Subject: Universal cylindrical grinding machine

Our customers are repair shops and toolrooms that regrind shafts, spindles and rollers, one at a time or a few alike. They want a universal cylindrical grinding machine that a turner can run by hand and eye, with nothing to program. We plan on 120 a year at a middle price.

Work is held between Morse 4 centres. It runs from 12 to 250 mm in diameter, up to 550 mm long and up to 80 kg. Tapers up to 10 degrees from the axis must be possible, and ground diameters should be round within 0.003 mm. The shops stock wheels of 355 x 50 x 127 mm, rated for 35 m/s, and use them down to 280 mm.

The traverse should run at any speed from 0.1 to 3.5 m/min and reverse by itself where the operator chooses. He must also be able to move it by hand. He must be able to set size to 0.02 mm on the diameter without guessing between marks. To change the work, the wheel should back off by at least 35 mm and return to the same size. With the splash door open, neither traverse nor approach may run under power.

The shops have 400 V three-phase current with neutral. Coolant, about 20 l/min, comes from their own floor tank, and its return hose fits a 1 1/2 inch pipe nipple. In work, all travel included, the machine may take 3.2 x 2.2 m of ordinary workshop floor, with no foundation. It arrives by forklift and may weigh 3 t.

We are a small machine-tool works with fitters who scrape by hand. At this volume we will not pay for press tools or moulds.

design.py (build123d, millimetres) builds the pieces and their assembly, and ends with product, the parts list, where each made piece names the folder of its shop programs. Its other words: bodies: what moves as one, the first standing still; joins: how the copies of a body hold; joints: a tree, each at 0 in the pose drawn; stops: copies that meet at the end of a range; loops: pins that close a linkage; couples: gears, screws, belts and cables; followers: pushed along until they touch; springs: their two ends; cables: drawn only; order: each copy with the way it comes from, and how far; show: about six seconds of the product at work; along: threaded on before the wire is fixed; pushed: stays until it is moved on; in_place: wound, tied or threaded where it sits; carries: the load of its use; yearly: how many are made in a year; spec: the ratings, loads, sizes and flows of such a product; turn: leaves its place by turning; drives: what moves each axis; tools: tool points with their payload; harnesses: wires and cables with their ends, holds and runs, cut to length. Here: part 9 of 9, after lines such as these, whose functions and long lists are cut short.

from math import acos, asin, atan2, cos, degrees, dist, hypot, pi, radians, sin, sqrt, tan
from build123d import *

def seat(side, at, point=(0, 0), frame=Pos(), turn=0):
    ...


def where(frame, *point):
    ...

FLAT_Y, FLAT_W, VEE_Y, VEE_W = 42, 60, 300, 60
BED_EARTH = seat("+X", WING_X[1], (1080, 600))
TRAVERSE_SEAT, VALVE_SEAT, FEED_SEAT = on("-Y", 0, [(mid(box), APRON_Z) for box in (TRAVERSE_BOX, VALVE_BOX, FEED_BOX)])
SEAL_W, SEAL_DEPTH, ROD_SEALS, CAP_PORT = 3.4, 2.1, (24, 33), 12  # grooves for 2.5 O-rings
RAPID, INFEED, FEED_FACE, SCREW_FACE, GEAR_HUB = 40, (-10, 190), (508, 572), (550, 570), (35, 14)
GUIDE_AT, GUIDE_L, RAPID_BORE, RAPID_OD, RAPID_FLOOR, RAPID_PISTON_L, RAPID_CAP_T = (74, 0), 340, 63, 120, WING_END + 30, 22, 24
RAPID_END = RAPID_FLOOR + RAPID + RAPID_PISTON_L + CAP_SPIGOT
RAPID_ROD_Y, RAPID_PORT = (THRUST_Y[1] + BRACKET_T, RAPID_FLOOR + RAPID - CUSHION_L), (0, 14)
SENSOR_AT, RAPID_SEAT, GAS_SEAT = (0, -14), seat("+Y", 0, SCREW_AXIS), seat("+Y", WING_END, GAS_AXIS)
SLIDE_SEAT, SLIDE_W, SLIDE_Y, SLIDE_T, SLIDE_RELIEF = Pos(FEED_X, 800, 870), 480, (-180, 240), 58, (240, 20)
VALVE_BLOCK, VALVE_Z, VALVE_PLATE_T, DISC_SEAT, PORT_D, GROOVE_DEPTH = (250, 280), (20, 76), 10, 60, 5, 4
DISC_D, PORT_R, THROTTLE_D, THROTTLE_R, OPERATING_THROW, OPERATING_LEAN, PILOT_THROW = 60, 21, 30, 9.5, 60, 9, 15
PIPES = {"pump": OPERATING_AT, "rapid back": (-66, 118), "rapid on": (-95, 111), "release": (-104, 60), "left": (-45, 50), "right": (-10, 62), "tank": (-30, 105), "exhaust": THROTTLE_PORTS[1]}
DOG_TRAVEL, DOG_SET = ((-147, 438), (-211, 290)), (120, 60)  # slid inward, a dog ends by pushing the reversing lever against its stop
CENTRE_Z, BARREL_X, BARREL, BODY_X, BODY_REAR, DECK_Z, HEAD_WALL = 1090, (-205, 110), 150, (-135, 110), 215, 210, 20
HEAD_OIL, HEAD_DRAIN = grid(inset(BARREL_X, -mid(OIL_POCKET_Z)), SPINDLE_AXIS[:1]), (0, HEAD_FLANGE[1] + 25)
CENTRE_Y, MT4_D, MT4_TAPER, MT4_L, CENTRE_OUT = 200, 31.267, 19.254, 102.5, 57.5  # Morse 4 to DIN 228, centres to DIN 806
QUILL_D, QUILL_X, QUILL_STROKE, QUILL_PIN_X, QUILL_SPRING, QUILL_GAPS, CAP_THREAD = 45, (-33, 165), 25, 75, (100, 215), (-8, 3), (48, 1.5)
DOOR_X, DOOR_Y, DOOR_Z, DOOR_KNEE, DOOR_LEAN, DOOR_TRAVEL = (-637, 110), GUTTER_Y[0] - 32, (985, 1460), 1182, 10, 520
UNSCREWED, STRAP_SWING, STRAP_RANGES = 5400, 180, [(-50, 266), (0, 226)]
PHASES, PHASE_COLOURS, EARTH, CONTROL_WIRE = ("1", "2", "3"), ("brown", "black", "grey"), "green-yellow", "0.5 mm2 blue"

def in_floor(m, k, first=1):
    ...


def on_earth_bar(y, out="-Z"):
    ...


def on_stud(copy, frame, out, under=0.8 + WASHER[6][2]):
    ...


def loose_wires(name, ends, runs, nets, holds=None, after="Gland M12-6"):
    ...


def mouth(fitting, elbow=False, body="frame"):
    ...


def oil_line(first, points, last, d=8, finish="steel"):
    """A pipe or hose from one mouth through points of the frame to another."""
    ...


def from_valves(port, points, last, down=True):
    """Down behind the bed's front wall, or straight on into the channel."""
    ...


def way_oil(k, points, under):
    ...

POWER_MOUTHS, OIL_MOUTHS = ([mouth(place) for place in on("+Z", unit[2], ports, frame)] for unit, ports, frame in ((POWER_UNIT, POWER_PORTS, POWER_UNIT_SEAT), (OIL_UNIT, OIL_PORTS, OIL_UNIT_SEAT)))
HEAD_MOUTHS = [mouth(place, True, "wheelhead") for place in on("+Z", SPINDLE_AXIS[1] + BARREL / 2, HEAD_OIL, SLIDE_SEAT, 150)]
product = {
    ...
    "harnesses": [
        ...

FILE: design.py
        loose_wires("Bed bond", {"bar": on_earth_bar(1110), "screw": on_stud("Hex screw M6x12-7", BED_EARTH, "+Z", 0)}, [["bar", 205, "floor", 355, (750, 1100, 660), "screw"]],
                    [("PE", "bar screw", f"6 mm2 {EARTH}", 0)], {"floor": in_floor(12, 0)}),
    ],
    # Supplies: 400 V 3N, 16 A, by a 5x4 cable through the door-coupled isolator; 230 V to the service socket (B10, 30 mA) and to two 24 V supplies (C4),
    # one of 5 A for the controls (2.4 A, fused 3 A) and one of 3.2 A for the lamp alone (2.9 A, with its own switch).
    # Wheel motor 8 A, hydraulic pump 1.1 A, coolant socket 0.6 A: master contactor, own starter, 4x1.5 cable. Spindle oil pump 1.1 A: own starter, 4x1.5 cable.
    # Work motor 3 A: master contactor, starter, servo drive; 4x0.75 and encoder cables in the conduit. Knob and selector on the pendant set its speed and mode.
    # Stop button: two channels of the 25x0.5 pendant cable to the stop relay, which drops the master and the starters and reads their mirror contacts at reset.
    # Door lock: 8x0.25 cable in the conduit to the guard relay, which takes the torque off the work motor and frees the door when the rapid sensor (3x0.5)
    # sees the wheel back, or the wheel has run down. Oil pressure switch: 2x0.5 cable, in series with the wheel starter's coil.
    # Dump valve 0.6 A: 2x0.5 cable from the guard relay, which holds it shut only with the door locked and the pump running, and shuts it anew only once the
    # home sensor (3x0.5) sees the operating lever at rest. The same relay passes the wheel's start only with the door locked, the pump's only with the lever at rest.
    # Oil: 9 l/min at 15 bar to the valve block; 12 bar to the spindle bearings; a metered branch to the ways. Coolant from a tank apart ends at the cock and the drain nipple.
    "cables": [
        from_valves("pump", [(-60, 250, 480), (120, 490, 470), (175, 620, 455)], POWER_MOUTHS[0]),
        from_valves("tank", [(-20, 250, 480), (160, 490, 470), (210, 620, 455)], POWER_MOUTHS[1]),
        from_valves("exhaust", [(20, 250, 480), (200, 490, 470), (245, 620, 455)], POWER_MOUTHS[2], False),
        from_valves("rapid back", [(-50, 250, 515), (40, 490, 515), (75, 1200, 630), (75, 1310, 630), (130, 1365, 740)],
                    mouth(seat("+Y", RAPID_OD / 2, (0, RAPID_FLOOR - CAP_PORT), RAPID_SEAT), True)),
        from_valves("rapid on", [(-70, 250, 515), (20, 490, 515), (75, 1200, 612), (75, 1310, 612), (150, 1500, 690), (250, 1540, 714)],
                    mouth(RAPID_SEAT * Pos(*RAPID_PORT, RAPID_END + RAPID_CAP_T))),
        *[oil_line(OIL_MOUTHS[0], [(30, 1230, 570), (48, 1310, 630), (0, 1380, 720), (-20, 1200, 1250), (100, 760, 1420), point], head, 10, "black rubber")
          for head, point in zip(HEAD_MOUTHS, ((92, 600, 1260), (190, 620, 1270)))],
        oil_line(OIL_MOUTHS[1], [(45, 1235, 550), (50, 1310, 608), (20, 1400, 720), (25, 1300, 890), (240, 1180, 900)], mouth(seat("+Y", BODY_REAR, HEAD_DRAIN, SLIDE_SEAT), body="wheelhead"), 14, "black rubber"),
        way_oil(0, [(110, 1100, 535), (110, 490, 528), (190, 100, 580), (200, FLAT_Y, 680)], 0), way_oil(1, [(118, 1100, 535), (118, 490, 528), (195, 300, 610)], 28),
        way_oil(2, [(126, 1100, 535), (126, 490, 528), (195, 335, 620)], 28), way_oil(3, [(102, 1100, 535), (110, 760, 640)], 0),
        way_oil(4, [(140, 1180, 525), (290, 1170, 520), (430, 1150, 530), (452, 780, 640)], 28), way_oil(5, [(140, 1188, 525), (290, 1178, 520), (460, 1158, 530), (488, 780, 640)], 28),
    ],
    "show": [
        {"move": {"left strap screw": UNSCREWED, "right strap screw": UNSCREWED, "lower latch": 90, "upper latch": 90, "door": DOOR_TRAVEL}, "seconds": 1},
        {"move": {"left strap": STRAP_SWING, "right strap": STRAP_SWING, "quill": QUILL_STROKE, "left dog": DOG_SET[0], "right dog": DOG_SET[1]}, "seconds": 0.7},
        {"move": {"quill": 0, "door": 0}, "seconds": 0.8},
        {"move": {"operating lever": OPERATING_THROW, "rapid": RAPID, "wheel": 360}, "seconds": 0.7},
        {"move": {"table": 300, "infeed": 2, "wheel": 1800, "work": 720}, "seconds": 2, "steady": True},
        {"move": {"table": -253, "infeed": 4, "wheel": 3240, "work": 1440}, "seconds": 2.5, "steady": True},
    ],
    "tools": [{"on": "Swivel table-1", "at": (-100, CENTRE_Y, CENTRE_Z), "payload_kg": 100}],
    "carries": [{"on": ["Dead centre-1", "Dead centre-2"], "newtons": 1000}],
    "spec": {
        "grams": 2600000,
        "volts": 400, "watts": 5800, "size": [2530, 1900, 1860],
        "mates": [["Work spindle-1", "MT4 socket"], ["Quill-1", "MT4 socket"], ["Swivel table-1", "T-slot 14"], ["Table-1", "T-slot 10"], ["Wheel hub-1", "wheel arbor 127"], ["Motor base-1", "IEC 112M base"], ["Servo plate-1", "servo 130 input"]],
        "loads": [{"on": "Grinding wheel-1", "newtons": 300, "way": (0, 1, 0)}, {"in": "Cylinder tube-1", "bar": 15}, {"in": "Rapid cylinder-1", "bar": 15}],
        "flows": [{"of": "oil", "bar": 15, "in": where(VALVE_SEAT, *PIPES["pump"], VALVE_Z[0] - 1), "out": where(VALVE_SEAT, *PIPES["rapid on"], VALVE_Z[0] - 1),
                   "open": {"operating lever": OPERATING_THROW}, "shut": {"operating lever": 0}, "bore": 3}],
    },
}
